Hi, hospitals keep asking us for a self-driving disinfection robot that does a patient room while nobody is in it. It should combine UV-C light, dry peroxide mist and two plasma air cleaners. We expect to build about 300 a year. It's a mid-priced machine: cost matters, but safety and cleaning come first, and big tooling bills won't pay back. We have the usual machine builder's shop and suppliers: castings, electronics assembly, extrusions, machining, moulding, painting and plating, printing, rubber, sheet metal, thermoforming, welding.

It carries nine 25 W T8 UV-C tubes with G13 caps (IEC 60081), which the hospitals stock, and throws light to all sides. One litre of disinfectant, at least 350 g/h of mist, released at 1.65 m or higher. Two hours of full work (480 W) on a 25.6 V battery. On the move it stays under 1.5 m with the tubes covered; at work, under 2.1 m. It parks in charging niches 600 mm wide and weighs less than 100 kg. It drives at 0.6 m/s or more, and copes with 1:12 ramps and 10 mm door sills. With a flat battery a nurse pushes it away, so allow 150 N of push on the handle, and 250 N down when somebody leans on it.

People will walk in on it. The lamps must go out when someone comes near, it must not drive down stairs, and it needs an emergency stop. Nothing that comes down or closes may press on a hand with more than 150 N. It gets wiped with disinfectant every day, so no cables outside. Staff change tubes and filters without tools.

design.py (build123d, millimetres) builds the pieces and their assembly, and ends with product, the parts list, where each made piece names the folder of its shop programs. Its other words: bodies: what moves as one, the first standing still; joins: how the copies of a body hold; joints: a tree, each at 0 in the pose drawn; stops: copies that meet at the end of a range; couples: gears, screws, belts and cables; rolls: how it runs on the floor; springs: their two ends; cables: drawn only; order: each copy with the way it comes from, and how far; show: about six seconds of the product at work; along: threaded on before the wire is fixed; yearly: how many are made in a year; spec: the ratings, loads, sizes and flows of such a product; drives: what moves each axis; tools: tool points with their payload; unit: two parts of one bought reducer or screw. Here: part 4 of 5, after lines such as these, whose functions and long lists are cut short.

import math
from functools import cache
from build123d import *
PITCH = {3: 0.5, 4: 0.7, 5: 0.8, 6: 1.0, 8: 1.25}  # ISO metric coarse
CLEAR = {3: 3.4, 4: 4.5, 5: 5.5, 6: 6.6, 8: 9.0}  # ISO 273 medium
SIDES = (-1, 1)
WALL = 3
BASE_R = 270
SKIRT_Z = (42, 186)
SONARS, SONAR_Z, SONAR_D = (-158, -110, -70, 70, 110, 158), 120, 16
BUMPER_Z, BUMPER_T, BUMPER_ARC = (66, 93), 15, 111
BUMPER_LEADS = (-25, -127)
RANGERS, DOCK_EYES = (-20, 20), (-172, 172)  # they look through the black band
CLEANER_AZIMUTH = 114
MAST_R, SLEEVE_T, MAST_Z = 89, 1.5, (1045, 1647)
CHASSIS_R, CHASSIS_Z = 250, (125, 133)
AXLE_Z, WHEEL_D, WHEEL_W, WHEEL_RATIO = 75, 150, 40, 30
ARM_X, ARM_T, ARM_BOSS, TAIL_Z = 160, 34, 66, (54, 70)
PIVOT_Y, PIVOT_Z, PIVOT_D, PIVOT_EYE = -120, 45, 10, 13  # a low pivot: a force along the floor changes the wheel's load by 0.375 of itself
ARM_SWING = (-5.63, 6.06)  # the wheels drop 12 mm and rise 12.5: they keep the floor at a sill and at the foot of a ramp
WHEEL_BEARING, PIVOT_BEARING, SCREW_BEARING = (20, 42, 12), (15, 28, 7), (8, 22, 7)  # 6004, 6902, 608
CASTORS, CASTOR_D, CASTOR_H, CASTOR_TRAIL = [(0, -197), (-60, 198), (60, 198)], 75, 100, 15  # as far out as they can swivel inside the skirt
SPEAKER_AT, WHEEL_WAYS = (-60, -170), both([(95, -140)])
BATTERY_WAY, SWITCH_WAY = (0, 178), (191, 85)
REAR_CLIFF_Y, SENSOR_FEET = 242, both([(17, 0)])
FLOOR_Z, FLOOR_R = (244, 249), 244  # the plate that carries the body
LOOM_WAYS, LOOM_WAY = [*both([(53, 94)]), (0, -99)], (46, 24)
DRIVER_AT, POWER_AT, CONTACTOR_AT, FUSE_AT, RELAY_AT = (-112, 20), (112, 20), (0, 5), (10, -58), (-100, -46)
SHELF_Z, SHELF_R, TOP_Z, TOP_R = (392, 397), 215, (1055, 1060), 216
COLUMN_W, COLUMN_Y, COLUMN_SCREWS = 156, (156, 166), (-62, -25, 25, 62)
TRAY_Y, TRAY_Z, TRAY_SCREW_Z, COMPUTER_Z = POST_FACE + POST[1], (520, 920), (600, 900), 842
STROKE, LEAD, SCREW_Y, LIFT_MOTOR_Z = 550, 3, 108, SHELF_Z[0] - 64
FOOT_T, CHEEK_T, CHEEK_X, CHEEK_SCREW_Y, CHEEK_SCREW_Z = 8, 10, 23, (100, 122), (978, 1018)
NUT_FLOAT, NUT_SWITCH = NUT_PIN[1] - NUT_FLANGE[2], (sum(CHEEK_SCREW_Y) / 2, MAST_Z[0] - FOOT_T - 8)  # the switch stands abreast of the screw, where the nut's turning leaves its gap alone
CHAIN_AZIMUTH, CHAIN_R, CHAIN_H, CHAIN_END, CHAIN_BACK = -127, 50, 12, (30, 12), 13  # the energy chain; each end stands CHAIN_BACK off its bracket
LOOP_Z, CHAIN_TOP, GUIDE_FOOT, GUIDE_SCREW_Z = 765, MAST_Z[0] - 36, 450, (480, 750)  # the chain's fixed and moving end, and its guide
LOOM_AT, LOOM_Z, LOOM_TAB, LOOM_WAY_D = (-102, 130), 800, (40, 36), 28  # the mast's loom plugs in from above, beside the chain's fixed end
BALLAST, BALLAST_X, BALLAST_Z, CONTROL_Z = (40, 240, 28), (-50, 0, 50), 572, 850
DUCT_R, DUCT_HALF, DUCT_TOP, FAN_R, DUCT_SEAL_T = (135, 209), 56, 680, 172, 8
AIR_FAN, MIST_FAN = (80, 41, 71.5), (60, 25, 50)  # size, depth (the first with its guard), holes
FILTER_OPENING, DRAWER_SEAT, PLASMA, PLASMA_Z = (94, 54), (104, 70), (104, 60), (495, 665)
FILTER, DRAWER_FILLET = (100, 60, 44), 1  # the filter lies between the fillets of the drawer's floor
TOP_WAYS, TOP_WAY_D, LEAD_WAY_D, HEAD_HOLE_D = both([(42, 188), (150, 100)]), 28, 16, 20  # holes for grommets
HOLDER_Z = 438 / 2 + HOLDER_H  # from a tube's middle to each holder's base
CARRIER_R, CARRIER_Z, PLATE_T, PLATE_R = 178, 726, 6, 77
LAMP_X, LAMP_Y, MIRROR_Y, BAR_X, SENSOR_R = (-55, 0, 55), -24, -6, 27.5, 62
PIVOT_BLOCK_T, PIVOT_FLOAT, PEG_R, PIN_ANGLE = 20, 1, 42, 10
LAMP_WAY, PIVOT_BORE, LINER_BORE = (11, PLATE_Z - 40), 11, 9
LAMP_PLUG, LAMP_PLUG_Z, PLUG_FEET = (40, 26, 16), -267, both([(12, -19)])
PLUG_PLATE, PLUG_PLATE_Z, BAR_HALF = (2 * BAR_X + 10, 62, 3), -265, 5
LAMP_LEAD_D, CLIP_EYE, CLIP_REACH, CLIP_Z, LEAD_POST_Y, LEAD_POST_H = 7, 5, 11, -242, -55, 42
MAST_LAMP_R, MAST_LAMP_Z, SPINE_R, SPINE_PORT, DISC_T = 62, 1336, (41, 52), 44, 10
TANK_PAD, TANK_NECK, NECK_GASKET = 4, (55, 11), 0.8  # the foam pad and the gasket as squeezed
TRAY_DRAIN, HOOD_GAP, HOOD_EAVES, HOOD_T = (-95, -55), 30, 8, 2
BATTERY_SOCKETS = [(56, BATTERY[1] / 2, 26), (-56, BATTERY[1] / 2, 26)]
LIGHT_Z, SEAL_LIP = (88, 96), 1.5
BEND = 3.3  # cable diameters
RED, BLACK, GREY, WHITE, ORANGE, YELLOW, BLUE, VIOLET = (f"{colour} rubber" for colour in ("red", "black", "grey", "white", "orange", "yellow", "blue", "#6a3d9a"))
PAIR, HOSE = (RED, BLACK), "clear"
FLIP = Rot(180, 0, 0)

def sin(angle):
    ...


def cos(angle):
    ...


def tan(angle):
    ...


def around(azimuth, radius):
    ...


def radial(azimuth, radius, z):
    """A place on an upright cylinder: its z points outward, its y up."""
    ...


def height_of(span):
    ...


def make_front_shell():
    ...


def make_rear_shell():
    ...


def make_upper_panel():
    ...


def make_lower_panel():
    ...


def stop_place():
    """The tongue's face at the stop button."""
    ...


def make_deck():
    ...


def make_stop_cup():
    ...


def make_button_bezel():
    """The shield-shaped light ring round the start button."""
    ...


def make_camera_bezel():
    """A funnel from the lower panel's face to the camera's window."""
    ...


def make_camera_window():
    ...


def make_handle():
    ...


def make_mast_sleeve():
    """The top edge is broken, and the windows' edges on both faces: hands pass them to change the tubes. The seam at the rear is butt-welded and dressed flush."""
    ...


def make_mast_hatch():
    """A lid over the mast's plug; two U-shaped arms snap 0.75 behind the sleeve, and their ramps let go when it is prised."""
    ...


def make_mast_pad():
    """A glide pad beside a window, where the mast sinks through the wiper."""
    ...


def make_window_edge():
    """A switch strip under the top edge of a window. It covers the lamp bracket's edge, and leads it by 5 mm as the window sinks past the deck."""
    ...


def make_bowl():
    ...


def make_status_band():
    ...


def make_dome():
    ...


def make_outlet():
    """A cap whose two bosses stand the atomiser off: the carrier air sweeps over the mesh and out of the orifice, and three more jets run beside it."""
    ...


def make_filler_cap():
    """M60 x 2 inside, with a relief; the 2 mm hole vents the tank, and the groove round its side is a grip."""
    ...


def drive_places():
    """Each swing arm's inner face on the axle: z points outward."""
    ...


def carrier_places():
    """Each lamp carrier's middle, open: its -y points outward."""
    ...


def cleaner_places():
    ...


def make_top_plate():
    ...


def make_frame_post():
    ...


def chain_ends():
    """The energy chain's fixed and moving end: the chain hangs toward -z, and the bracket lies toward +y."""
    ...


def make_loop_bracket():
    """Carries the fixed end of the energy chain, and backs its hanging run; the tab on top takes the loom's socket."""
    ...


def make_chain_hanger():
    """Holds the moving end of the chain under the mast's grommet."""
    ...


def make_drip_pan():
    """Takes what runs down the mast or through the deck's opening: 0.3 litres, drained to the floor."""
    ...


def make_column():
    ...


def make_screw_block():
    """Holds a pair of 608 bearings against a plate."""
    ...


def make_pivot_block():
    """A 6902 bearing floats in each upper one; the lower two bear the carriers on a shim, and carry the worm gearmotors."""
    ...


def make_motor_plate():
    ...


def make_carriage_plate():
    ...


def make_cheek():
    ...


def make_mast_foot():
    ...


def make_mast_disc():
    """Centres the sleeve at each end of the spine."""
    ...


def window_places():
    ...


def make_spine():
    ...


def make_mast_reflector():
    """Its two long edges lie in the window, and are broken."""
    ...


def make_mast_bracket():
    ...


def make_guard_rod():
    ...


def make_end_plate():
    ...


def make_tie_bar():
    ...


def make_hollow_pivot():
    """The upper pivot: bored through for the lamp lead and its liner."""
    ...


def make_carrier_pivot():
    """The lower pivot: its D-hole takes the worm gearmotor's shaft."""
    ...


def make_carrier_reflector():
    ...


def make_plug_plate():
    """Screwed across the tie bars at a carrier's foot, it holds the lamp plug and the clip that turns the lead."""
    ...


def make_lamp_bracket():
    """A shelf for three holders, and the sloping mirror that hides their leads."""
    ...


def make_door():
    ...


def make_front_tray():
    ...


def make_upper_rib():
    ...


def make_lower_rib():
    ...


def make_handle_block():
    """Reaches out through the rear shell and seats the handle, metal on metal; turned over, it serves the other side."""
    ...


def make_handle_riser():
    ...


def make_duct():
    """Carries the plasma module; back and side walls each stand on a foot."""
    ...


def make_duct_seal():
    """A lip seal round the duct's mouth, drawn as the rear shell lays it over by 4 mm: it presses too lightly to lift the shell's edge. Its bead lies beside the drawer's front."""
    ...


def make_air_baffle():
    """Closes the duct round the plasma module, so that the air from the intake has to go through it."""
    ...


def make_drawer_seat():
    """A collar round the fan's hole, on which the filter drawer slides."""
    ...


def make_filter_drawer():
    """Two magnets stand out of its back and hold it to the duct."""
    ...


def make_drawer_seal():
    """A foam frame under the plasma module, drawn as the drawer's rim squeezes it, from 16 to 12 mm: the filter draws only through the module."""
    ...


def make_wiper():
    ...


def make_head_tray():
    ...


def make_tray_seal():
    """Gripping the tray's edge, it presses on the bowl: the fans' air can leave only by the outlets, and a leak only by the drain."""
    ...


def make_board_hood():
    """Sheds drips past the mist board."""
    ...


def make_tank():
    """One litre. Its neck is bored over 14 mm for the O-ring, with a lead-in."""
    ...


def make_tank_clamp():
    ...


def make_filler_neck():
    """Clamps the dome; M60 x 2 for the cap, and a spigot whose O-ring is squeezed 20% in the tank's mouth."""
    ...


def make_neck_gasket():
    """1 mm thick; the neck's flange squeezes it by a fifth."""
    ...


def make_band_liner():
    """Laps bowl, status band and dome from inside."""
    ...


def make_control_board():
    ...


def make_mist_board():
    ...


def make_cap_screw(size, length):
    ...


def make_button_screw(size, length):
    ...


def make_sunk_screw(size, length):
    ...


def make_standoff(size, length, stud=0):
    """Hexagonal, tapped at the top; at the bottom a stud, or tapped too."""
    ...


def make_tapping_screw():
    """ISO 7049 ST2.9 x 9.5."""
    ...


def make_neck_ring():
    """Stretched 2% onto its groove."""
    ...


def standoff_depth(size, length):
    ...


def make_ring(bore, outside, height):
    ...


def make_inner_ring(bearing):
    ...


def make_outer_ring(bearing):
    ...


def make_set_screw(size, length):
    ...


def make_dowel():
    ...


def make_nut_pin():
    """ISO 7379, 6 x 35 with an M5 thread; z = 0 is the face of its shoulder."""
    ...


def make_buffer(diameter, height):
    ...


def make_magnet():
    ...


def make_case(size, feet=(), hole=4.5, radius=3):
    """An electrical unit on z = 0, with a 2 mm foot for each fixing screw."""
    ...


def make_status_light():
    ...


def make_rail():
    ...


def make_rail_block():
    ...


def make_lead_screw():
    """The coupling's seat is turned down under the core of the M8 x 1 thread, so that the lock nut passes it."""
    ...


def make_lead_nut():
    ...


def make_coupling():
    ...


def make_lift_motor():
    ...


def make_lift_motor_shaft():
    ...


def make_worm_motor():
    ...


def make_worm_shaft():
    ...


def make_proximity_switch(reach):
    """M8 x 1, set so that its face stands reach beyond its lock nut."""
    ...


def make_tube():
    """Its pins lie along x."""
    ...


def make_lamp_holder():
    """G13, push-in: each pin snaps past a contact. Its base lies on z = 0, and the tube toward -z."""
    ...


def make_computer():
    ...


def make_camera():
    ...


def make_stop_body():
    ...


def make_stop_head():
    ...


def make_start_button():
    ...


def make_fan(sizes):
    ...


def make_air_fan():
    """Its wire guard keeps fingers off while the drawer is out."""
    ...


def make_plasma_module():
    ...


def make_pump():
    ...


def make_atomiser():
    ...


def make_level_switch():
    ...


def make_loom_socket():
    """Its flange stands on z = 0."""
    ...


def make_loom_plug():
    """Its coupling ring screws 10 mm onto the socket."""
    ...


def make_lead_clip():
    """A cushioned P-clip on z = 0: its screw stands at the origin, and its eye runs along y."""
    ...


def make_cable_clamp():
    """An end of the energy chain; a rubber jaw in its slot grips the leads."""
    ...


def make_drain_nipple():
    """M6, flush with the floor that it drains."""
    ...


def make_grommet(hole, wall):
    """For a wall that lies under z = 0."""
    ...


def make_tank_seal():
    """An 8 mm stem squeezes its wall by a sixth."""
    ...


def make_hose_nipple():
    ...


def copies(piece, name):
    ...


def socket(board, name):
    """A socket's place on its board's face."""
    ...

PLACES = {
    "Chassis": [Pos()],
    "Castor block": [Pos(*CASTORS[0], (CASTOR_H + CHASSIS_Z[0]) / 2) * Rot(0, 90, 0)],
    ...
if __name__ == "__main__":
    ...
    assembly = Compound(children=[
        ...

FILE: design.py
        *copies(make_cap_screw(5, 16), "Shelf screw"),  # Shelf screw
        *copies(make_frame_post(), "Frame post"),  # Frame post
        *copies(make_column(), "Column"),  # Column
        *copies(make_dowel(), "Column dowel"),  # Column dowel
        *copies(make_cap_screw(5, 16), "Lower frame screw"),  # Lower frame screw
        *copies(make_top_plate(), "Top plate"),  # Top plate
        *copies(make_grommet(TOP_WAY_D, height_of(TOP_Z)), "Top grommet"),  # Top grommet
        *copies(make_case((20, 24, 30), SENSOR_FEET, CLEAR[3]), "Presence sensor"),  # Presence sensor
        *copies(make_cap_screw(3, 6), "Presence screw"),  # Presence screw
        *copies(make_cap_screw(5, 16), "Upper frame screw"),  # Upper frame screw
        *copies(make_rail(), "Rail"),  # Rail
        *copies(make_rail_block(), "Rail block"),  # Rail block
        *copies(make_cap_screw(3, 12), "Rail screw"),  # Rail screw
        *copies(make_carriage_plate(), "Carriage plate"),  # Carriage plate
        *copies(make_cap_screw(3, 12), "Block bolt"),  # Block bolt
        *copies(make_cheek(), "Cheek"),  # Cheek
        *copies(make_cap_screw(5, 16), "Cheek screw"),  # Cheek screw
        *copies(make_buffer(12, 10), "Lift buffer"),  # Lift buffer
        *copies(make_screw_block(), "Screw block"),  # Screw block
        *copies(make_inner_ring(SCREW_BEARING), "Screw bearing inner ring"),  # Screw bearing inner ring
        *copies(make_outer_ring(SCREW_BEARING), "Screw bearing outer ring"),  # Screw bearing outer ring
        *copies(make_cap_screw(4, 22), "Block screw"),  # Block screw
        *copies(make_lead_screw(), "Lead screw"),  # Lead screw
        *copies(make_lead_nut(), "Lead nut"),  # Lead nut
        *copies(make_nut_pin(), "Nut screw"),  # Nut screw
        *copies(make_proximity_switch(CHEEK_T), "Nut switch"),  # Nut switch
        *copies(make_ring(8, 12.4, 6.5), "Lock nut"),  # Lock nut
        *copies(make_coupling(), "Coupling"),  # Coupling
        *copies(make_set_screw(4, 8), "Coupling screw"),  # Coupling screw
        *copies(make_lift_motor(), "Lift motor"),  # Lift motor
        *copies(make_lift_motor_shaft(), "Lift motor shaft"),  # Lift motor shaft
        *copies(make_motor_plate(), "Motor plate"),  # Motor plate
        *copies(make_cap_screw(4, 10), "Motor screw"),  # Motor screw
        *copies(make_standoff(4, 60), "Motor pillar"),  # Motor pillar
        *copies(make_cap_screw(4, 12), "Pillar screw"),  # Pillar screw
        *copies(make_proximity_switch(25), "Lift switch"),  # Lift switch
        *copies(make_case(BALLAST, [(0, side * (BALLAST[1] / 2 + 6)) for side in SIDES]), "Ballast"),  # Ballast
        *copies(make_cap_screw(4, 8), "Ballast screw"),  # Ballast screw
        *copies(make_loop_bracket(), "Loop bracket"),  # Loop bracket
        *copies(make_cap_screw(4, 10), "Loop screw"),  # Loop screw
        *copies(make_cable_clamp(), "Cable clamp"),  # Cable clamp
        *copies(make_button_screw(3, 8), "Chain screw"),  # Chain screw
        *copies(make_chain_hanger(), "Chain hanger"),  # Chain hanger
        *copies(make_cap_screw(4, 8), "Hanger screw"),  # Hanger screw
        *copies(make_drip_pan(), "Drip pan"),  # Drip pan
        *copies(make_drain_nipple(), "Drain nipple"),  # Drain nipple
        *copies(make_control_board(), "Control board"),  # Control board
        *copies(make_front_tray(), "Front tray"),  # Front tray
        *copies(make_cap_screw(4, 10), "Tray screw"),  # Tray screw
        *copies(make_computer(), "Computer"),  # Computer
        *copies(make_cap_screw(4, 8), "Computer screw"),  # Computer screw
        *copies(make_standoff(3, 25, 6), "Camera standoff"),  # Camera standoff
        *copies(make_camera(), "Depth camera"),  # Depth camera
        *copies(make_cap_screw(3, 8), "Camera screw"),  # Camera screw
        *copies(make_standoff(4, 40), "Shell standoff"),  # Shell standoff
        *copies(make_cap_screw(4, 10), "Standoff screw"),  # Standoff screw
        *copies(make_duct(), "Duct"),  # Duct
        *copies(make_cap_screw(4, 6), "Duct screw"),  # Duct screw
        *copies(make_duct_seal(), "Duct seal"),  # Duct seal
        *copies(make_plasma_module(), "Plasma module"),  # Plasma module
        *copies(make_air_baffle(), "Air baffle"),  # Air baffle
        *copies(make_drawer_seal(), "Drawer seal"),  # Drawer seal
        *copies(make_cap_screw(4, 8), "Plasma screw"),  # Plasma screw
        *copies(make_air_fan(), "Air fan"),  # Air fan
        *copies(make_cap_screw(4, 45), "Air fan screw"),  # Air fan screw
        *copies(make_drawer_seat(), "Drawer seat"),  # Drawer seat
        *copies(make_filter_drawer(), "Filter drawer"),  # Filter drawer
        *copies(make_magnet(), "Drawer magnet"),  # Drawer magnet
        *copies(make_case(FILTER), "Filter"),  # Filter
        *copies(make_pivot_block(), "Pivot block"),  # Pivot block
        *copies(make_ring(20, 27.9, PIVOT_FLOAT), "Bearing shim"),  # Bearing shim
        *copies(make_inner_ring(PIVOT_BEARING), "Pivot bearing inner ring"),  # Pivot bearing inner ring
        *copies(make_outer_ring(PIVOT_BEARING), "Pivot bearing outer ring"),  # Pivot bearing outer ring
        *copies(make_worm_motor(), "Worm motor"),  # Worm motor
        *copies(make_worm_shaft(), "Worm motor shaft"),  # Worm motor shaft
        *copies(make_cap_screw(4, 30), "Worm screw"),  # Worm screw
        *copies(make_cap_screw(4, 25), "Top block screw"),  # Top block screw
        *copies(make_carrier_pivot(), "Carrier pivot"),  # Carrier pivot
        *copies(make_hollow_pivot(), "Hollow pivot"),  # Hollow pivot
        *copies(make_ring(LINER_BORE, PIVOT_BORE - 0.1, 44), "Pivot liner"),  # Pivot liner
        *copies(make_end_plate(), "End plate"),  # End plate
        *copies(make_ring(LINER_BORE, 11.8, PLATE_T), "Cable bush"),  # Cable bush
        *copies(make_cap_screw(4, 10), "Pivot screw"),  # Pivot screw
        *copies(make_tie_bar(), "Tie bar"),  # Tie bar
        *copies(make_cap_screw(5, 16), "Bar screw"),  # Bar screw
        *copies(make_standoff(5, 14, 6), "Carrier peg"),  # Carrier peg
        *copies(make_cap_screw(5, 14), "Carrier pin"),  # Carrier pin
        *copies(make_proximity_switch(10), "Carrier switch"),  # Carrier switch
        *copies(make_carrier_reflector(), "Carrier reflector"),  # Carrier reflector
        *copies(make_grommet(LEAD_WAY_D, 1), "Carrier grommet"),  # Carrier grommet
        *copies(make_plug_plate(), "Plug plate"),  # Plug plate
        *copies(make_cap_screw(3, 10), "Plug plate screw"),  # Plug plate screw
        *copies(make_case(LAMP_PLUG, PLUG_FEET, CLEAR[3]), "Lamp plug"),  # Lamp plug
        *copies(make_cap_screw(3, 6), "Lamp plug screw"),  # Lamp plug screw
        *copies(make_standoff(4, LEAD_POST_H, 6), "Lead post"),  # Lead post
        *copies(make_lead_clip(), "Lead clip"),  # Lead clip
        *copies(make_cap_screw(4, 8), "Lead clip screw"),  # Lead clip screw
        *copies(make_lamp_bracket(), "Lamp bracket"),  # Lamp bracket
        *copies(make_button_screw(3, 10), "Lamp bracket screw"),  # Lamp bracket screw
        *copies(make_door(), "Door"),  # Door
        *copies(make_lamp_holder(), "Side holder"),  # Side holder
        *copies(make_button_screw(3, 8), "Side holder screw"),  # Side holder screw
        *copies(make_tube(), "Side tube"),  # Side tube
        *copies(make_mast_foot(), "Mast foot"),  # Mast foot
        *copies(make_cap_screw(5, 16), "Foot screw"),  # Foot screw
        *copies(make_mast_disc(), "Mast disc"),  # Mast disc
        *copies(make_spine(), "Spine"),  # Spine
        *copies(make_grommet(LEAD_WAY_D, 3), "Spine grommet"),  # Spine grommet
        *copies(make_cap_screw(5, 30), "Spine bolt"),  # Spine bolt
        *copies(make_sunk_screw(5, 20), "Spine screw"),  # Spine screw
        *copies(make_mast_reflector(), "Mast reflector"),  # Mast reflector
        *copies(make_button_screw(3, 6), "Reflector screw"),  # Reflector screw
        *copies(make_mast_bracket(), "Mast bracket"),  # Mast bracket
        *copies(make_guard_rod(), "Guard rod"),  # Guard rod
        *copies(make_button_screw(3, 6), "Cage screw"),  # Cage screw
        *copies(make_lamp_holder(), "Mast holder"),  # Mast holder
        *copies(make_button_screw(3, 8), "Mast holder screw"),  # Mast holder screw
        *copies(make_tube(), "Mast tube"),  # Mast tube
        *copies(make_case((22, 26, 16)), "Mast plug"),  # Mast plug
        *copies(make_grommet(LOOM_WAY_D, DISC_T), "Mast grommet"),  # Mast grommet
        *copies(make_loom_socket(), "Loom socket"),  # Loom socket
        *copies(make_loom_plug(), "Loom plug"),  # Loom plug
        *copies(make_ring(19, 25, 3), "Socket nut"),  # Socket nut
        *copies(make_mast_sleeve(), "Mast sleeve"),  # Mast sleeve
        *copies(make_button_screw(3, 8), "Sleeve screw"),  # Sleeve screw
        *copies(make_mast_hatch(), "Mast hatch"),  # Mast hatch
        *copies(make_mast_pad(), "Mast pad"),  # Mast pad
        *copies(make_window_edge(), "Window edge"),  # Window edge
        *copies(make_front_shell(), "Front shell"),  # Front shell
        *copies(make_rear_shell(), "Rear shell"),  # Rear shell
        *copies(make_button_screw(4, 10), "Front shell screw"),  # Front shell screw
        *copies(make_button_screw(3, 8), "Rear shell screw"),  # Rear shell screw
        *copies(make_handle_riser(), "Handle riser"),  # Handle riser
        *copies(make_handle_block(), "Handle block"),  # Handle block
        *copies(make_cap_screw(5, 40), "Handle bolt"),  # Handle bolt
        *copies(make_handle(), "Handle"),  # Handle
        *copies(make_sunk_screw(5, 20), "Handle screw"),  # Handle screw
        *copies(make_upper_panel(), "Upper panel"),  # Upper panel
        *copies(make_lower_panel(), "Lower panel"),  # Lower panel
        *copies(make_upper_rib(), "Upper rib"),  # Upper rib
        *copies(make_lower_rib(), "Lower rib"),  # Lower rib
        *copies(make_cap_screw(4, 12), "Panel screw"),  # Panel screw
        *copies(make_camera_bezel(), "Camera bezel"),  # Camera bezel
        *copies(make_camera_window(), "Camera window"),  # Camera window
        *copies(make_button_bezel(), "Button bezel"),  # Button bezel
        *copies(make_start_button(), "Start button"),  # Start button
        *copies(make_ring(19, 25, 3), "Button nut"),  # Button nut
        *copies(make_standoff(4, 42, 6), "Deck standoff"),  # Deck standoff
        *copies(make_wiper(), "Wiper"),  # Wiper
        *copies(make_deck(), "Deck"),  # Deck
        *copies(make_button_screw(4, 12), "Deck screw"),  # Deck screw
        *copies(make_stop_cup(), "Stop cup"),  # Stop cup
        *copies(make_stop_body(), "Stop body"),  # Stop body
        *copies(make_stop_head(), "Stop head"),  # Stop head
        *copies(make_ring(22, 29, 6), "Stop nut"),  # Stop nut
        *copies(make_bowl(), "Bowl"),  # Bowl
        *copies(make_standoff(5, 100, 10), "Tray pillar"),  # Tray pillar
        *copies(make_head_tray(), "Head tray"),  # Head tray
        *copies(make_tray_seal(), "Tray seal"),  # Tray seal
        *copies(make_cap_screw(5, 14), "Head screw"),  # Head screw
        *copies(make_grommet(HEAD_HOLE_D, 4), "Head grommet"),  # Head grommet
        *copies(make_standoff(5, 115, 8), "Tank pillar"),  # Tank pillar
        *copies(make_fan(MIST_FAN), "Mist fan"),  # Mist fan
        *copies(make_cap_screw(4, 30), "Mist fan screw"),  # Mist fan screw
        *copies(make_pump(), "Pump"),  # Pump
        *copies(make_cap_screw(3, 6), "Pump screw"),  # Pump screw
        *copies(make_mist_board(), "Mist board"),  # Mist board
        *copies(make_standoff(3, HOOD_GAP, 5), "Hood pillar"),  # Hood pillar
        *copies(make_board_hood(), "Board hood"),  # Board hood
        *copies(make_ring(70, 105, TANK_PAD + 0.3), "Tank pad"),  # Tank pad
        *copies(make_tank(), "Tank"),  # Tank
        *copies(make_tank_seal(), "Tank seal"),  # Tank seal
        *copies(make_level_switch(), "Level switch"),  # Level switch
        *copies(make_case((40, 38, 22), [(0, -25), (0, 25)], 3.4), "Air sensor"),  # Air sensor
        *copies(make_cap_screw(3, 6), "Sensor screw"),  # Sensor screw
        *copies(make_hose_nipple(), "Hose nipple"),  # Hose nipple
        *copies(make_tank_clamp(), "Tank clamp"),  # Tank clamp
        *copies(make_sunk_screw(5, 12), "Clamp screw"),  # Clamp screw
        *copies(make_band_liner(), "Band liner"),  # Band liner
        *copies(make_status_light(), "Status light"),  # Status light
        *copies(make_status_band(), "Status band"),  # Status band
        *copies(make_dome(), "Dome"),  # Dome
        *copies(make_outlet(), "Outlet"),  # Outlet
        *copies(make_atomiser(), "Atomiser"),  # Atomiser
        *copies(make_tapping_screw(), "Atomiser screw"),  # Atomiser screw
        *copies(make_filler_neck(), "Filler neck"),  # Filler neck
        *copies(make_neck_gasket(), "Neck gasket"),  # Neck gasket
        *copies(make_neck_ring(), "Neck ring"),  # Neck ring
        *copies(make_button_screw(4, 12), "Neck screw"),  # Neck screw
        *copies(make_filler_cap(), "Filler cap"),  # Filler cap
    ])


def every(*pieces):
    return [f"{name}-{k + 1}" for name in pieces for k in range(len(PLACES[name]))]


def share(index, count, *pieces):
    """The index-th of count equal lots of each piece's copies."""
    return [copy for name in pieces for lot in [len(PLACES[name]) // count] for copy in every(name)[index * lot:(index + 1) * lot]]

def place_of(copy):
    name, _, number = copy.rpartition("-")
    return PLACES[name][int(number) - 1]


def point(place, at=(0, 0, 0)):
    return [round(v, 3) for v in (place * Pos(*at)).position]


def heading(place, way=(0, 0, 1)):
    return [round(v, 5) for v in (place * Pos(*way)).position - place.position]


def threads(places, size, depth, pitch=None):
    return [{"male": False, "d": size, "pitch": pitch or PITCH[size], "from": point(at), "to": point(at, (0, 0, -depth))} for at in places]


def stud(size, start, end, pitch=None):
    return {"male": True, "d": size, "pitch": pitch or PITCH[size], "from": [0, 0, start], "to": [0, 0, end]}


def standoff_threads(size, length, male):
    ends = [Pos(0, 0, length)] + [FLIP] * (not male)
    return threads(ends, size, standoff_depth(size, length)) + [stud(size, 0, -male)] * bool(male)


def pairs(many, few, kind):
    """Joins each copy of one piece to its copy of the other."""
    a, b = every(many), every(few)
    return [[copy, b[k * len(b) // len(a)], kind] for k, copy in enumerate(a)]


def fit(names, way=(0, 0, 1), travel=60):
    """Steps for copies that each come from their own direction way."""
    lots = {}
    for copy in every(names) if isinstance(names, str) else names:
        lots.setdefault(tuple(heading(place_of(copy), way)), []).append(copy)
    return [{"put": lot, "from": list(direction), "travel": travel} for direction, lot in lots.items()]


def put(names, way=(0, 0, 1), travel=100):
    return [{"put": every(names) if isinstance(names, str) else names, "from": list(way), "travel": travel}]


def group(name, steps, way=(0, 0, 1), travel=300):
    return [{"group": name, "steps": [{"put": steps[0]["put"]}, *steps[1:]]}, {"put": ["@" + name], "from": list(way), "travel": travel}]


ABOVE, BELOW, FRONT, BACK = (0, 0, 1), (0, 0, -1), (0, -1, 0), (0, 1, 0)
HANDS = ("left", "right")
CASTOR_PARTS = [[f"{name} castor {part}-{k}" for part in ("plate", "fork", "wheels")] for name, k in (("Front", 1), ("Rear", 1), ("Rear", 2))]
WHEEL_MOTOR = ("Wheel gearbox", "Gearbox output", "Wheel stator", "Wheel rotor", "Wheel brake", "Wheel encoder")
ARMS = every("Swing arm", "Right swing arm")


def bearing(name, number, way, travel=40):
    rings = [f"{name} outer ring-{number}", f"{name} inner ring-{number}"]
    return put(rings, heading(place_of(rings[0]), way), travel)


def drive_steps(k):
    def own(*pieces):
        return share(k, 2, *pieces)

    out, inward = heading(drive_places()[k]), heading(drive_places()[k], BELOW)
    steps = put([ARMS[k]]) + fit(own("Arm bush")) + bearing("Wheel bearing", 2 * k + 1, BELOW) + bearing("Wheel bearing", 2 * k + 2, BELOW)
    steps += fit(own("Wheel shaft")) + put(own("Shaft circlip"), inward, 20) + put(own(*WHEEL_MOTOR), inward, 40) + fit(own("Gearbox screw"))
    steps += put(own("Wheel rim", "Wheel tread"), out, 40) + fit(own("Wheel bolt"))
    return group(HANDS[k] + " drive", steps, ABOVE, 140)


def base_steps():
    """The forks are pinned to the cradle first and screwed to the chassis after, so that they stand in line with it."""
    cradle = put("Cross bar") + drive_steps(0) + drive_steps(1) + fit("Cross bar screw") + put("Pivot lug") + fit("Pivot pin", travel=70) + fit("Pin clip", (-1, 0, 0), 16)
    steps = [{"put": ["Chassis-1"]}] + put(every("Castor block", "Castor beam"), BELOW)
    for castor in CASTOR_PARTS:
        steps += put(castor, BELOW, 130)
    steps += fit("Castor screw") + [{"put": every("Castor nut")[k::2], "path": [[0, 0, -9.5], [0, 40 * side, 0], [0, 0, -90]]} for k, side in enumerate(SIDES)]
    steps += put("Speaker") + put("Bump stop", BELOW) + put("Spring spigot", BELOW) + put("Arm spring", BELOW)
    steps += group("cradle", cradle, BELOW, 140) + put("Lug washer") + fit("Lug screw") + put("Stop sleeve", BELOW) + put("Stop washer", BELOW) + fit("Stop bolt", travel=110)
    for k, bracket in enumerate(every("Cliff bracket")):
        steps += group(f"cliff sensor {k + 1}", put([bracket]) + fit(share(k, 4, "Cliff sensor")) + fit(share(k, 4, "Cliff sensor screw")), travel=40)
    steps += fit("Cliff bracket screw") + fit(share(3, 4, "Cliff sensor")) + fit(share(3, 4, "Cliff sensor screw"))
    steps += put("Base post") + fit("Base post screw") + put(every("Battery keeper")[:3]) + fit(every("Keeper screw")[:6])
    floor = put("Floor plate") + put("Lidar", BELOW) + fit("Lidar screw") + put(every("Wheel driver", "Contactor", "Fuse holder", "Safety relay")) + fit("Unit screw")
    floor += fit(share(0, 3, "Board standoff")) + put("Power board") + fit(share(0, 3, "Board screw")) + put("Floor post") + fit("Floor post screw")
    steps += group("floor", floor) + fit("Floor screw")
    steps += put("Shoulder", travel=250) + fit("Shoulder screw") + fit("Slot post") + group("slot", put("Slot roof") + put("Slot wall", BELOW)) + fit("Roof screw")
    skirt = put("Skirt") + fit("Main switch", BELOW) + fit(["Switch nut-1"], travel=20) + fit(every("Release body", "Release knob")) + fit(["Switch nut-2"], BELOW, 45)
    skirt += fit("Hatch lug", BACK) + fit("Floor light", BACK) + fit(every("Cover bracket")[:4], BACK) + fit(every("Ranger", "Dock eye"), BELOW, 20)
    skirt += fit("Skirt screw") + put("Sensor band", BELOW, 200) + fit("Sonar") + fit("Bumper", FRONT, 200) + put("Skirt glide", BELOW, 20)
    steps += group("skirt", skirt, BELOW, 200) + fit(every("Bracket screw")[:4])
    steps += put("Battery", BACK, 420) + [{"put": ["Battery keeper-4"], "path": [[0, 92, 0], [0, 0, -1.5], [0, 60, 0]]}] + fit(every("Keeper screw")[6:], travel=20)
    hatch = put("Battery hatch") + put("Hatch band", BACK) + fit("Dock contact") + fit("Dock nut", BELOW, 20)
    return steps + group("battery hatch", hatch, BACK, 100) + fit("Hatch screw")


def column_steps():
    steps = put("Column") + fit("Column dowel")
    for k in range(2):
        steps += put(share(k, 2, "Rail", "Rail block"), FRONT)
    top = [share(k, 2, "Rail screw")[-1] for k in range(2)]
    steps += [{**fit(top)[0], "aside": {block: [0, 0, -70] for block in every("Rail block")}}] + fit([copy for copy in every("Rail screw") if copy not in top])
    steps += group("carriage", put("Carriage plate") + put("Cheek", FRONT) + fit("Cheek screw"), FRONT, 100) + fit("Block bolt")
    steps += group("chain guide", put("Loop bracket") + put("Loom socket") + put("Socket nut", BELOW, 20), (-1, 0, 0), 60) + fit("Loop screw") + fit("Lift switch") + fit("Ballast") + fit("Ballast screw")
    return steps + fit(share(1, 3, "Board standoff")) + fit("Control board") + fit(share(1, 3, "Board screw"))


def block_steps(name, block, rings, way, shim=None):
    steps = put([block]) + (put([shim]) if shim else [])
    for kind, number in rings:
        steps += bearing(kind, number, ABOVE)
    return group(name, steps, way, 60)


def frame_steps():
    steps = put("Shelf") + put(share(0, 2, "Lift buffer"))
    steps += block_steps("lower screw block", "Screw block-1", [("Screw bearing", 1), ("Screw bearing", 2)], BELOW) + fit(share(0, 2, "Block screw"))
    for k in range(2):
        steps += block_steps(HANDS[k] + " lower block", f"Pivot block-{2 * k + 1}", [], BELOW, f"Bearing shim-{k + 1}")
        steps += put(share(k, 2, "Worm motor", "Worm motor shaft"), BELOW) + fit(share(k, 2, "Worm screw"))
        # On the bench the pivot lies on its flange, and the bearing is pressed on by its inner ring; the outer ring then slips into the block.
        steps += group(HANDS[k] + " lower pivot", put([f"Carrier pivot-{k + 1}"]) + bearing("Pivot bearing", 2 * k + 1, BELOW), ABOVE, 100)
    steps += put("Air fan", BELOW) + fit("Air fan screw") + put("Drawer seat") + put(every("Cover bracket")[4:7]) + fit(every("Bracket screw")[4:7])
    steps += put("Motor pillar", BELOW) + fit(share(1, 2, "Pillar screw")) + group("drip pan", put("Drip pan") + fit(["Drain nipple-1"]), travel=60) + group("column", column_steps())
    tray = put("Front tray") + put("Shell standoff", FRONT) + fit("Standoff screw") + fit("Computer") + fit("Computer screw")
    tray += group("camera", put("Depth camera") + fit("Camera standoff"), FRONT, 60) + fit("Camera screw") + put(share(0, 2, "Frame post"), FRONT) + fit("Tray screw")
    steps += group("front frame", tray) + put(share(1, 2, "Frame post")) + fit("Lower frame screw")
    steps += put(every("Lead screw", "Lead nut"), travel=720) + put("Lock nut", BELOW) + put("Coupling", BELOW)
    motor = put(every("Lift motor", "Lift motor shaft")) + put("Motor plate") + fit("Motor screw")
    return steps + group("lift motor", motor, BELOW, 80) + fit(share(0, 2, "Pillar screw")) + fit("Coupling screw")


def cleaner_steps(k):
    duct = put(share(k, 2, "Duct")) + fit(share(k, 2, "Plasma module"), travel=90) + fit(share(k, 2, "Plasma screw")) + fit(share(k, 2, "Air baffle"), FRONT, 100) + fit(share(k, 2, "Duct seal"), FRONT, 30)
    duct += fit(share(k, 2, "Drawer seal"), FRONT, 100)
    built, placed = group(HANDS[k] + " cleaner", duct)
    return [built, {"put": placed["put"], "path": [[0, 0, 25], [200 * v for v in heading(cleaner_places()[k], FRONT)]]}] + fit(share(k, 2, "Duct screw"))


def mast_steps():
    """The mast is wired on the bench: its leads lie in the energy chain, and end in the loom's plug."""
    hanger = put("Chain hanger") + fit(["Cable clamp-2"], FRONT) + fit(share(1, 2, "Chain screw"))
    steps = put("Spine") + fit("Spine grommet") + group("lower disc", put(["Mast disc-1"]) + fit("Mast grommet"), BELOW, 60) + put("Mast foot", BELOW) + fit("Spine bolt")
    steps += group("chain hanger", hanger, BELOW, 60) + fit("Hanger screw") + put(["Mast disc-2"]) + fit("Spine screw")
    steps += fit("Mast reflector", FRONT) + fit("Reflector screw") + fit("Mast plug")
    for k, window in enumerate(window_places()):
        cage = put(share(k, 3, "Mast bracket")) + put(share(k, 3, "Guard rod"), travel=480) + fit(share(k, 3, "Mast holder"), BELOW) + fit(share(k, 3, "Mast holder screw"))
        steps += group(f"lamp cage {k + 1}", cage, heading(window, FRONT), 60)
    edges = [{"put": [copy], "path": [[0, 0, -9], [30 * v for v in heading(place_of(copy), FRONT)]]} for copy in every("Window edge")]
    return steps + fit("Cage screw") + put("Mast sleeve", travel=620) + fit("Sleeve screw") + edges


def top_steps():
    lid = put("Top plate") + fit("Top grommet") + put(share(1, 2, "Lift buffer"), BELOW) + fit("Carrier switch") + put(every("Cover bracket")[7:], BELOW) + fit(every("Bracket screw")[7:])
    lid += put("Presence sensor", BELOW) + fit("Presence screw")
    for k in range(2):
        lid += block_steps(HANDS[k] + " upper block", f"Pivot block-{2 * k + 2}", [("Pivot bearing", 2 * k + 2)], ABOVE)
        lid += fit(share(k, 2, "Top block screw")) + put([f"Hollow pivot-{k + 1}"], BELOW) + put([f"Pivot liner-{k + 1}"])
    steps = group("top plate", lid, travel=650) + fit("Upper frame screw") + put("Handle riser") + put("Handle block") + fit("Handle bolt")
    return steps + block_steps("upper screw block", "Screw block-2", [("Screw bearing", 3), ("Screw bearing", 4)], ABOVE) + fit(share(1, 2, "Block screw")) + fit(every("Deck standoff", "Lead post"))


def carrier_steps(k):
    def own(*pieces):
        return share(k, 2, *pieces)

    out = heading(carrier_places()[k], FRONT)
    cage = put(own("Tie bar")) + fit(own("End plate")) + fit(own("Bar screw")) + fit(own("Carrier peg", "Cable bush")) + fit(own("Plug plate"), BACK) + fit(own("Plug plate screw"))
    cage += put(own("Carrier reflector"), out) + fit(own("Carrier grommet")) + fit(own("Door"), FRONT)
    steps = group(HANDS[k] + " carrier", cage, out, 200)
    steps[-1]["turn"] = {"at": point(carrier_places()[k]), "axis": [0, 0, 1], "angle": 180}  # it slides in shut, and is turned open
    steps += fit(own("Pivot screw")) + fit(own("Carrier pin"))
    # The lead drops through the hollow pivot, bare end first, to the reflector's window. It is clipped with the carrier half open, and wired to plug and ballast while the rear shell is off.
    steps += fit(own("Lead clip", "Lamp plug")) + fit(own("Lead clip screw", "Lamp plug screw"))
    for end in (2 * k, 2 * k + 1):
        shelf = put(share(end, 4, "Lamp bracket")) + fit(share(end, 4, "Side holder"), BELOW) + fit(share(end, 4, "Side holder screw"))
        steps += group(f"lamp shelf {end + 1}", shelf, out, 100)
    return steps + fit(own("Lamp bracket screw"))


def cover_steps():
    steps = put("Front shell", FRONT, 300) + fit("Front shell screw") + carrier_steps(0) + carrier_steps(1) + put("Rear shell", BACK, 300) + fit("Rear shell screw")
    steps += put("Handle", ABOVE, 30) + fit("Handle screw")
    upper = put("Upper panel") + fit("Button bezel") + fit("Start button") + fit("Button nut", BELOW)
    lower = put("Lower panel") + put(every("Upper rib", "Lower rib"), BACK) + group("bezel", put("Camera bezel") + fit("Camera window", BELOW), FRONT, 40)
    steps += group("upper panel", upper, FRONT, 100) + group("lower panel", lower, FRONT, 100) + fit("Panel screw")
    stop = put("Stop cup") + put(every("Stop body", "Stop head"), heading(stop_place())) + fit("Stop nut", BELOW)
    steps += group("deck", put("Deck") + put("Wiper", BELOW) + group("stop button", stop, heading(stop_place()), 100), travel=650) + fit("Deck screw")
    for k in range(2):
        drawer = put(share(k, 2, "Filter drawer")) + fit(share(k, 2, "Drawer magnet"), BELOW) + put(share(k, 2, "Filter"))
        steps += group(HANDS[k] + " drawer", drawer, heading(cleaner_places()[k], FRONT), 120)
    return steps


def head_steps():
    """Tray, tank, pump and dome are joined up and tested with water on the bench; three screws hold the tray to the mast."""
    tray = put("Head tray") + put("Tray seal", BELOW, 20) + fit("Head grommet") + fit(["Drain nipple-2"]) + put("Mist fan") + fit("Mist fan screw") + put(every("Pump", "Air sensor")) + fit("Pump screw") + fit("Sensor screw")
    tray += fit(share(2, 3, "Board standoff")) + put("Mist board") + fit("Hood pillar") + put("Board hood") + fit(share(2, 3, "Board screw"))
    tray += fit("Tank pillar") + put("Tank pad", travel=140) + group("tank", put("Tank") + fit("Tank seal") + fit("Hose nipple") + fit("Level switch")) + put("Tank clamp") + fit("Clamp screw")
    steps = put("Bowl") + fit("Tray pillar") + group("head tray", tray) + fit("Head screw", travel=140)
    steps += group("band", put("Band liner") + put("Status light") + put("Status band"))
    steps += group("dome", put("Dome") + fit("Outlet") + fit("Atomiser", BELOW, 30) + fit("Atomiser screw", travel=20)) + put("Neck gasket")
    return steps + group("neck", put("Filler neck") + put("Neck ring", BELOW, 20), travel=60) + fit("Neck screw") + put("Filler cap")


def tube_steps():
    """The mast's tubes come down into the deck's dish before they go in."""
    paths = {copy: [[44 * v for v in heading(place_of(copy), FRONT)], [0, 0, 34], [160 * v for v in heading(place_of(copy), FRONT)]] for copy in every("Mast tube")}
    return fit("Side tube", FRONT, 80) + [{"put": [copy], "path": path} for copy, path in paths.items()]


ORDER = base_steps() + group("frame", frame_steps()) + fit("Shelf screw") + cleaner_steps(0) + cleaner_steps(1)
ORDER += group("mast", mast_steps(), travel=200) + fit("Foot screw") + [{"put": every("Nut screw"), "path": [[0, 0, -120], [250, -250, 0]]}] + fit("Nut switch", travel=12)
ORDER += fit(["Cable clamp-1"], FRONT) + fit(share(0, 2, "Chain screw"), travel=30) + put("Loom plug", travel=40)
ORDER += top_steps() + cover_steps() + fit("Mast hatch", FRONT) + fit("Mast pad", FRONT) + head_steps() + tube_steps()

BODIES = {"frame": [], "cradle": ARMS + every("Cross bar", "Cross bar screw", "Arm bush", "Wheel bearing outer ring", "Wheel gearbox", "Wheel stator", "Wheel brake", "Wheel encoder", "Gearbox screw")}
JOINTS = [{"name": "cradle", "type": "hinge", "on": "frame", "moves": "cradle", "at": [0, PIVOT_Y, PIVOT_Z], "axis": [1, 0, 0], "range": list(ARM_SWING), "holds_by": "load"}]
for k, hand in enumerate(HANDS):
    BODIES[hand + " wheel"] = share(k, 2, "Wheel shaft", "Wheel bearing inner ring", "Shaft circlip", "Gearbox output", "Wheel rim", "Wheel tread", "Wheel bolt")
    BODIES[hand + " rotor"] = share(k, 2, "Wheel rotor")
    BODIES[hand + " carrier"] = share(k, 2, "Worm motor shaft", "Pivot bearing inner ring", "Carrier pivot", "Hollow pivot", "Pivot liner", "End plate", "Cable bush", "Pivot screw", "Tie bar", "Bar screw", "Carrier peg", "Carrier reflector", "Carrier grommet", "Lamp plug",
                                      "Plug plate", "Plug plate screw", "Lamp plug screw", "Lamp bracket", "Lamp bracket screw", "Door", "Side holder", "Side holder screw", "Side tube") + share(2 * k, 4, "Lead clip", "Lead clip screw")
    axle = drive_places()[k]
    JOINTS += [
        {"name": hand + " wheel", "type": "hinge", "on": "cradle", "moves": hand + " wheel", "at": point(axle, (0, 0, ARM_T - 15)), "axis": [1, 0, 0]},
        {"name": hand + " rotor", "type": "hinge", "on": "cradle", "moves": hand + " rotor", "at": point(axle, (0, 0, -88)), "axis": [1, 0, 0]},
        {"name": hand + " carrier", "type": "hinge", "on": "frame", "moves": hand + " carrier", "at": point(carrier_places()[k]), "axis": [0, 0, 1], "range": [0, 180]},
    ]
for k, ((x, y), (_, fork, wheels)) in enumerate(zip(CASTORS, CASTOR_PARTS)):
    BODIES[f"castor {k + 1}"], BODIES[f"castor wheels {k + 1}"] = [fork], [wheels]  # the twin wheels and their axle turn as one
    JOINTS += [
        {"name": f"castor {k + 1}", "type": "hinge", "on": "frame", "moves": f"castor {k + 1}", "at": [x, y, CHASSIS_Z[0] - 10], "axis": [0, 0, 1]},
        {"name": f"castor wheels {k + 1}", "type": "hinge", "on": f"castor {k + 1}", "moves": f"castor wheels {k + 1}", "at": [x, y - CASTOR_TRAIL, CASTOR_D / 2], "axis": [1, 0, 0]},
    ]
BODIES["lift screw"] = every("Lead screw", "Lock nut", "Coupling", "Coupling screw", "Lift motor shaft", "Screw bearing inner ring")
BODIES["lift nut"] = every("Lead nut")
BODIES["mast"] = share(2, 3, "Board standoff", "Board screw") + share(1, 2, "Cable clamp", "Chain screw", "Drain nipple") + every(
    "Rail block", "Carriage plate", "Block bolt", "Cheek", "Cheek screw", "Nut screw", "Nut switch", "Chain hanger", "Hanger screw", "Mast foot", "Foot screw", "Mast disc", "Spine", "Spine grommet", "Spine bolt", "Spine screw", "Mast reflector",
    "Reflector screw", "Mast bracket", "Guard rod", "Cage screw", "Mast holder", "Mast holder screw", "Mast tube", "Mast plug", "Mast grommet", "Mast sleeve", "Sleeve screw", "Mast hatch", "Mast pad", "Bowl",
    "Tray pillar", "Head tray", "Head grommet", "Tank pillar", "Mist fan", "Mist fan screw", "Pump", "Pump screw", "Mist board", "Tank", "Tank seal", "Hose nipple", "Level switch", "Air sensor", "Sensor screw", "Tank clamp", "Clamp screw", "Band liner", "Status light",
    "Status band", "Dome", "Outlet", "Atomiser", "Atomiser screw", "Filler neck", "Neck ring", "Neck screw", "Filler cap", "Window edge", "Tray seal", "Head screw", "Hood pillar", "Board hood", "Tank pad", "Neck gasket")
BODIES["stop head"] = ["Stop head-1"]
BODIES["release knob"] = ["Release knob-1"]
JOINTS += [
    {"name": "lift", "type": "slide", "on": "frame", "moves": "lift nut", "at": [0, SCREW_Y, MAST_Z[0]], "axis": [0, 0, 1], "range": [-STROKE, 0]},
    {"name": "mast float", "type": "slide", "on": "lift nut", "moves": "mast", "at": [0, SCREW_Y, MAST_Z[0]], "axis": [0, 0, 1], "range": [0, NUT_FLOAT], "after": {"lift": -STROKE / 2}, "holds_by": "load"},
    {"name": "lift screw", "type": "hinge", "on": "frame", "moves": "lift screw", "at": [0, SCREW_Y, SHELF_Z[0]], "axis": [0, 0, 1]},
    {"name": "stop button", "type": "slide", "on": "frame", "moves": "stop head", "at": point(stop_place()), "axis": heading(stop_place(), BELOW), "range": [0, 5], "holds_by": ["Stop body-1", "Stop head-1"]},
    {"name": "brake release", "type": "hinge", "on": "frame", "moves": "release knob", "at": point(place_of("Release knob-1")), "axis": heading(place_of("Release knob-1")), "range": [0, 90], "holds_by": ["Release body-1", "Release knob-1"]},
]

# Screws in metal go in with thread locker.
JOINS = [
    *[[bush, ARMS[k // 2], "press"] for k, bush in enumerate(every("Arm bush"))], *pairs("Wheel bearing inner ring", "Wheel shaft", "press"), *pairs("Bump stop", "Chassis", "glue"),
    *pairs("Floor light", "Skirt", "glue"), *pairs("Speaker", "Chassis", "glue"), *pairs("Sensor band", "Skirt", "glue"), *pairs("Bumper", "Skirt", "glue"), *pairs("Skirt glide", "Skirt", "glue"),
    *pairs("Sonar", "Skirt", "glue"), *pairs("Top grommet", "Top plate", "snap"), *pairs("Carrier grommet", "Carrier reflector", "snap"), *pairs("Spine grommet", "Spine", "snap"), *pairs("Head grommet", "Head tray", "snap"),
    *pairs("Mast grommet", "Mast disc", "snap"),
    *pairs("Slot wall", "Slot roof", "weld"),  # TIG stitches
    *[[copy, "Shelf-1" if k < 2 else "Top plate-1", "glue"] for k, copy in enumerate(every("Lift buffer"))],
    *pairs("Shaft circlip", "Wheel shaft", "snap"), *pairs("Wiper", "Deck", "glue"),
    *[[race, pivot, "press"] for k in range(2) for race, pivot in zip(share(k, 2, "Pivot bearing inner ring"), share(k, 2, "Carrier pivot", "Hollow pivot"))],
    *[[f"Side holder-{k + 1}", f"Side tube-{k // 6 * 3 + (k % 3 if k % 6 > 2 else 2 - k % 3) + 1}", "snap"] for k in range(12)], *pairs("Mast holder", "Mast tube", "snap"),
    *pairs("Drawer seat", "Shelf", "glue"), *pairs("Drawer magnet", "Filter drawer", "glue"), *pairs("Drawer magnet", "Duct", "magnet"), *pairs("Filter", "Filter drawer", "rests"),
    *pairs("End plate", "Door", "glue"), *[[f"Cable bush-{k}", f"End plate-{2 * k}", "glue"] for k in (1, 2)], *pairs("Drip pan", "Shelf", "glue"), *pairs("Air baffle", "Plasma module", "glue"),
    *[[rod, bracket, "weld"] for k in range(3) for rod in share(k, 3, "Guard rod") for bracket in share(k, 3, "Mast bracket")],
    *pairs("Mast plug", "Spine", "glue"), *pairs("Mast hatch", "Mast sleeve", "snap"), *pairs("Mast pad", "Mast sleeve", "glue"), *pairs("Window edge", "Mast sleeve", "glue"),
    *pairs("Column dowel", "Column", "press"), *pairs("Duct seal", "Duct", "glue"), *pairs("Drawer seal", "Plasma module", "glue"), *pairs("Pivot liner", "Hollow pivot", "glue"), *pairs("Tray seal", "Head tray", "snap"), *pairs("Tank pad", "Head tray", "glue"),
    *pairs("Ranger", "Skirt", "glue"), *pairs("Dock eye", "Skirt", "glue"), *pairs("Hatch lug", "Skirt", "glue"), *pairs("Hatch band", "Battery hatch", "glue"),
    *pairs("Upper panel", "Front shell", "glue"), *pairs("Upper rib", "Lower panel", "glue"), *pairs("Lower rib", "Lower panel", "glue"),
    *pairs("Camera bezel", "Lower panel", "glue"), *pairs("Camera window", "Camera bezel", "glue"), *pairs("Stop cup", "Deck", "glue"),
    *pairs("Tank seal", "Tank", "snap"), *[[stem, seal, "snap"] for stem, seal in zip(every("Hose nipple", "Level switch"), every("Tank seal"))], *pairs("Band liner", "Bowl", "glue"), *pairs("Status band", "Band liner", "glue"),
    *pairs("Status light", "Band liner", "glue"), *pairs("Outlet", "Dome", "glue"),
]


def lead(place, reach, at=(0, 0, 0), way=ABOVE):
    """A terminal, and the cable's first corner, reach away from it."""
    start = Vector(point(place, at))
    return [tuple(start), tuple(start + Vector(heading(place, way)) * reach)]


def into(*terminal):
    return lead(*terminal)[::-1]


def to(x=None, y=None, z=None):
    """A corner that keeps the other coordinates of the one before."""
    return (x, y, z)


def cable(d, finish, *route):
    """route: corners, each rounded to BEND diameters or to its fourth number; a body's name puts those after it on that body."""
    body, corners, radii = "frame", [], []
    for stop in route:
        if isinstance(stop, str):
            body = stop
        else:
            corners.append((body, Vector(*[old if new is None else new for new, old in zip(stop, corners[-1][1] if corners else stop)])))
            radii.append(stop[3] if len(stop) > 3 else BEND * d)
    ways = [(b - a).normalized() for (_, a), (_, b) in zip(corners, corners[1:])]
    through = [(*corners[0], ways[0])]
    for (body, at), radius, before, after in zip(corners[1:], radii[1:], ways, ways[1:]):
        cut = radius * tan(before.get_angle(after) / 2)
        through += [(body, at - before * cut, before), (body, at + after * cut, after)]
    through.append((*corners[-1], ways[-1]))
    spaced = [p for p, q in zip(through, through[1:]) if (p[1] - q[1]).length > 1 or p is through[0]] + through[-1:]
    return {"d": d, "finish": finish, "through": [[body, [round(v, 2) for v in at], [round(v, 4) for v in way]] for body, at, way in spaced]}


def wires(d, colours, *route):
    """Single cores that run side by side."""
    cores, before = [{"d": d, "finish": colour, "through": []} for colour in colours], None
    for body, at, way in cable(d * len(colours), None, *route)["through"]:
        ahead = Vector(way)
        aside = Plane((0, 0, 0), z_dir=ahead).x_dir if before is None else aside - (before + ahead) * (aside.dot(ahead) / (1 + before.dot(ahead)))
        before = ahead
        for k, core in enumerate(cores):
            core["through"].append([body, [round(v, 2) for v in Vector(at) + aside * (k - (len(cores) - 1) / 2) * d], way])
    return cores


def power(name):
    return socket("Power board", name)


def control(name):
    return socket("Control board", name)


def mist(name):
    return socket("Mist board", name)


def driver(x):
    """A terminal of the wheel driver."""
    return Pos(DRIVER_AT[0] + x, DRIVER_AT[1] + 30, FLOOR_Z[1] + 36)


def computer(x, end=-1):
    """A port under the computer, or on its top."""
    return Pos(x, TRAY_Y + 24, COMPUTER_Z + end * 62) * Rot(90 - end * 90, 0, 0)


def ballast(k, x, end):
    return Pos(BALLAST_X[k] + x, COLUMN_Y[1] + 18, BALLAST_Z + end * BALLAST[1] / 2) * Rot(90 - end * 90, 0, 0)


def relay(x):
    """A terminal of the safety relay."""
    return place_of("Safety relay-1") * Pos(x, 0, 70)


def supply_cables():
    battery, charger = (place_of("Battery-1") * Pos(*at) for at in BATTERY_SOCKETS)
    fuse, contactor, switch = (place_of(copy) for copy in ("Fuse holder-1", "Contactor-1", "Main switch-1"))
    front, rear = PLACES["Floor light"]
    return [
        cable(5, RED, *lead(battery, 45, (-10, 6, 8)), to(-5, 166), to(z=274), to(-30, 135), to(-34, 60), to(-34, -30, 295), *into(fuse, 24, (-10, 0, 22))),
        cable(5, RED, *lead(fuse, 21, (14, 0, 22)), to(160, -34), to(186, 20), to(*point(switch, (-6, 0, -56))[:2]), *into(switch, 20, (-6, 0, -36), BELOW)),
        cable(5, RED, *lead(switch, 20, (6, 0, -36), BELOW), to(z=324), to(20, 68), *into(contactor, 19, (-12, 0, 56))),
        cable(5, RED, *lead(contactor, 26, (-12, -8, 51), FRONT), *into(power("live"), 41)),
        cable(5, RED, *lead(contactor, 21, (12, 0, 56)), *into(power("work"), 67)),
        cable(5, RED, *lead(power("wheels"), 46), *into(driver(41), 19)),
        cable(5, BLACK, *lead(battery, 52, (10, 6, 8)), to(5, 166), to(z=274), to(30, 135), to(34, 60, 285), *into(power("return"), 26)),
        cable(5, BLACK, *lead(battery, 38, (0, 6, 8)), to(-12, 166), to(z=318), to(-32, 135), *into(driver(33), 33)),
        *[cable(4, colour, *lead(place, 20, (0, 0, -16), BELOW), to(90 - 10 * k, 215 - 8 * k, 146), to(-10, 200 - 6 * k), *into(charger, 26 + 8 * k, (7 - 14 * k, 12, 0), BACK))
          for k, (place, colour) in enumerate(zip(PLACES["Dock contact"], (RED, BLACK)))],  # slack enough to draw the hatch off and unplug it
        cable(3, GREY, *lead(power("coil"), 26), to(140, -2), *into(contactor, 20, (22, -7, 36), (1, 0, 0))),
        cable(4, GREY, *lead(power("relay"), 82), to(0, -30), *into(relay(14), 22)),
        cable(5, YELLOW, *lead(place_of("Stop body-1"), 25, (0, 0, -47), BELOW), to(0, -120, 1000), to(z=343), *into(relay(36), 24)),
        cable(3, YELLOW, *lead(place_of("Start button-1"), 40, (-4, 0, -36), BELOW), to(-7, -120), to(z=336), *into(relay(26), 17)),
        cable(4, YELLOW, *lead(place_of("Release body-1"), 50, (0, 9, -28), BACK), to(70, 88), to(z=352), *into(relay(4), 33)),
        cable(5, BLACK, *lead(power("computer"), 62), to(24, TRAY_Y + 24), *into(computer(24), 30)),
        cable(6, BLACK, *lead(power("control"), 42), to(84, 140), to(68, 186), to(z=415), to(98, 188, 465), to(z=CONTROL_Z + 12), *into(control("power"), 28)),
        *[cable(4, BLACK, *lead(power(name + " ballast"), 16 + 6 * k), to(72 + 3 * k, 150), to(x, 152), to(y=COLUMN_Y[1] + 18), to(z=402), *into(ballast(k, port, -1), 20))
          for k, (name, x, port) in enumerate((("left", -38, 12), ("mast", 24, 12), ("right", 38, -12)))],
        *wires(1.5, PAIR, *lead(power("front light"), 48), to(12, -92), to(z=195), (*around(12, 258), 195), to(z=LIGHT_Z[1] + 26), *into(front * Pos(*around(12, BASE_R - WALL - 3), LIGHT_Z[1]), 12)),
        *wires(1.5, PAIR, *lead(power("rear light"), 30), to(SWITCH_WAY[0] - 7, SWITCH_WAY[1]), to(z=205), (*around(123, 258), 205), to(z=LIGHT_Z[1] + 26), *into(rear * Pos(*around(-57, BASE_R - WALL - 3), LIGHT_Z[1]), 12)),
    ]


def ranger_cables(hand, side):
    """Each half of the RS-485 line loops through three sonars, a ranger, a dock eye and two cliff sensors. At the rear it runs under the chassis, clear of the battery's way out."""
    def top(a, x, reach=11):
        return radial(side * a, BASE_R - 7, SONAR_Z), reach, (side * x, 7.3, 0), BACK

    def under(a, x):
        return radial(side * a, BASE_R - 9, SONAR_Z), 11, (side * x, -7.3, 0), FRONT

    def eye(place, x):
        return place, 14, (side * x, 8, 5), BACK

    def rim(radius, *azimuths):
        return [to(*around(side * a, radius)) for a in azimuths]

    ahead, middle, behind = SONARS[3:]
    cliff = PLACES["Cliff sensor"]
    last = [*lead(*top(RANGERS[1], -3.2, 32)), *into(*eye(cliff[1], 4))] if side < 0 else [*lead(radial(DOCK_EYES[1], BASE_R, SONAR_Z), 15, (0, -3, -11), BELOW), point(cliff[3], (10, 0, 8))]
    return [
        cable(3, GREY, *lead(control(hand + " sonars"), 25), to(z=290), to(side * 14, 184, 268), to(z=197), *into(*top(ahead, 0, 70))),
        cable(3, GREY, *lead(*top(ahead, 3.2)), *rim(BASE_R - 8, 83, 97), *into(*top(middle, -3.2))),
        cable(3, GREY, *lead(*top(ahead, -3.2, 34)), *rim(BASE_R - 12, 56, 43), *into(*eye(cliff[1 + side], 4))),
        cable(3, GREY, *lead(*eye(cliff[1 + side], -4)), *into(*top(RANGERS[1], 3.2, 34))),
        cable(3, GREY, *lead(*under(middle, 0)), *rim(BASE_R - 17, 122, 135), *rim(BASE_R - 11, 147), *into(*under(behind, -3.2))),
        cable(3, GREY, *lead(*under(behind, 3.2)), *into(*under(DOCK_EYES[1], -3.2))),
        cable(3, GREY, *last),
    ]


def base_cables():
    runs, slant = [], (0, -cos(35), sin(35))
    for k, (hand, side) in enumerate(zip(HANDS, SIDES)):
        for n, (d, colour, x, r, lane) in enumerate(((6, ORANGE, 66, 27, 66), (3, GREY, 40, 23, 56), (3, GREY, 16, 19, 48))):  # phases, brake, encoder
            start = lead(Pos(side * x, 0, AXLE_Z), 46 - r, tuple(r * v for v in slant), slant)
            top = 322 + 15 * k + 5 * n
            runs.append(cable(d, colour, "cradle", *start, "frame", to(side * (lane + 38), WHEEL_WAYS[0][1]), to(z=220), to(side * lane, LOOM_WAYS[0][1] + 4), to(z=top), *[to(lane - 26, 58)] * k, *into(driver(-39 + 7 * n if side < 0 else -2 - 7 * n), top - 285)))
        runs += ranger_cables(hand, side)
        sweep = [to(-20, 70), to(-80, 66, 100)] * (side < 0)
        runs.append(cable(4, BLACK, *lead(place_of("Release body-1"), 44, (-side * 2.5, -9.7, -13), FRONT), to(176, 102 - side * 3), to(125, 74 - side * 3), *sweep, "cradle", *into(drive_places()[k], 46, (0, 42, -130.5))))  # Bowden cable
    for a, (x, y), port in zip(BUMPER_LEADS, ((-12, -92), (-8, 190)), (8, 13)):
        runs += wires(1.5, PAIR, *lead(radial(a, BASE_R, sum(BUMPER_Z) / 2), 12, way=BELOW), to(z=195), to(x, y), to(z=303), *into(driver(port), 18))
    return runs + [
        cable(5, BLUE, *lead(place_of("Lidar-1"), 50, (0, 28, -19), BACK), to(18, -100), to(z=330), to(14, TRAY_Y + 24, 350), *into(computer(14), 30)),
        *wires(1.5, PAIR, *lead(place_of("Speaker-1"), 60, (0, 0, 24)), to(-21, -104), to(z=330), to(-12, TRAY_Y + 24, 350), *into(computer(-12), 30)),
        cable(4, VIOLET, *lead(computer(-24), 440), to(-36, -60, 326), *into(driver(19), 37)),
        cable(4, VIOLET, *lead(driver(25), 30), to(-82, 125), to(-22, COLUMN_Y[1] + 35), *into(control("bus"), 25)),
        cable(6, HOSE, *lead(place_of("Drain nipple-1"), 20, (0, 0, 12)), to(-40, 88, 305), to(z=210), to(-200, 80), to(*around(-117, 258)), to(z=SKIRT_Z[0] + 6)),
    ]


def body_cables():
    runs = [
        cable(6, ORANGE, *lead(control("lift"), 25), to(z=305), *into(place_of("Lift motor-1"), 22, (0, 21, -24), BACK)),
        cable(3, GREY, *lead(control("low switch"), 25), *into(place_of("Lift switch-1"), 26, (0, 0, 9))),
        cable(3, GREY, *lead(control("high switch"), 14), *into(place_of("Lift switch-2"), 15, (0, 0, 9))),
        cable(4, BLACK, *lead(place_of("Depth camera-1"), 14, way=BELOW), to(x=48), to(y=TRAY_Y + 24), *into(computer(48), 30)),
        cable(3, GREY, *lead(place_of("Start button-1"), 20, (3, 0, -36), BELOW), *into(computer(3, 1), 45)),
        *[cable(3, GREY, *lead(control(name + " ballast"), 11), *into(ballast(k, x, 1), 30)) for k, (name, x) in enumerate((("left", 12), ("mast", 10), ("right", -12)))],
    ]
    for k, (hand, side, cleaner, carrier) in enumerate(zip(HANDS, SIDES, cleaner_places(), carrier_places())):
        worm, (x, y, _) = place_of(f"Worm motor-{k + 1}"), point(carrier)
        outer, inner = PLACES["Carrier switch"][2 * k:2 * k + 2][::-side]
        behind, ahead = PLACES["Presence sensor"][2 * k:2 * k + 2][::-side]
        runs += [
            cable(4, ORANGE, *lead(control(hand + " worm"), 25), to(z=point(worm)[2] - 16.5), *into(worm, 14, (-92, 0, -16.5), (-1, 0, 0))),
            *wires(1.5, PAIR, *lead(control(hand + " fan"), 25), to(z=380), to(y=150), *into(cleaner, 20, (0, AIR_FAN[0] / 2 - FAN_R, 380), BACK)),
            cable(3, BLACK, *lead(control(hand + " plasma"), 14), to(side * 86, 184), to(side * 126, 150), to(*around(side * CLEANER_AZIMUTH, DUCT_R[0] - 11), 800), *into(cleaner, 12, (0, -DUCT_R[0] - 1, PLASMA_Z[1] - 40), BACK)),
            cable(3, GREY, *lead(control(hand + " outer switch"), 13), to(z=1095), to(side * 165, 80), *into(outer, 11, (0, 0, 24))),
            cable(3, GREY, *lead(control(hand + " inner switch"), 13), to(z=1095), to(side * 132, 75), to(y=-60), *into(inner, 11, (0, 0, 24))),
            cable(LAMP_LEAD_D, WHITE, *lead(ballast(2 * k, side * 8, 1), 30), to(side * 100, 172), to(x, 100), to(z=TOP_Z[1] + LEAD_POST_H + CLIP_EYE), to(y=y), hand + " carrier", point(carrier, (0, 0, LAMP_PLUG_Z + LAMP_PLUG[1] / 2))),
            cable(3, GREY, *lead(control(hand + " presence"), 20), to(z=960), *into(behind, 30, (0, side * 5, 30))),
            cable(3, GREY, *lead(behind, 12, (0, -side * 5, 30)), to(side * 143, 103), to(z=1085), to(side * 126, 60), to(y=-50), to(side * 80, -100), to(side * 32, -156), to(z=1013), *into(ahead, 12, (0, 0, 30))),
        ]
        for lamp, (lane, rise) in zip(LAMP_X, ((-4, -2), (0, 4), (4, -2))):
            runs.append(cable(3, WHITE, hand + " carrier", *lead(carrier, 13, (3 * lane, BAR_HALF - LAMP_PLUG[2], LAMP_PLUG_Z + 6), FRONT), *into(carrier, 18, (lamp, LAMP_Y, -HOLDER_Z - 5), BELOW)[lamp == 0:]))
            lane, hole = LAMP_WAY[0] + lane, LAMP_WAY[1] + rise
            corners = [point(carrier, at) for at in ((lane, 1, LAMP_PLUG_Z + LAMP_PLUG[1] / 2), (lane, 8, hole), (lane, LAMP_Y, hole))]
            runs.append(cable(3, WHITE, hand + " carrier", *corners, *into(carrier, 12, (lamp, LAMP_Y, HOLDER_Z + 5))))
    return runs


def chain_run(x):
    """From over the energy chain's fixed end, round its loop; x lies across the chain."""
    fixed, moving = chain_ends()
    bottom = CHAIN_TOP - STROKE / 2 - CHAIN_R
    return [to(*point(fixed, (-x, 0, 0))[:2]), (None, None, bottom, CHAIN_R), (*point(moving, (x, 0, 0))[:2], bottom, CHAIN_R), "mast"]
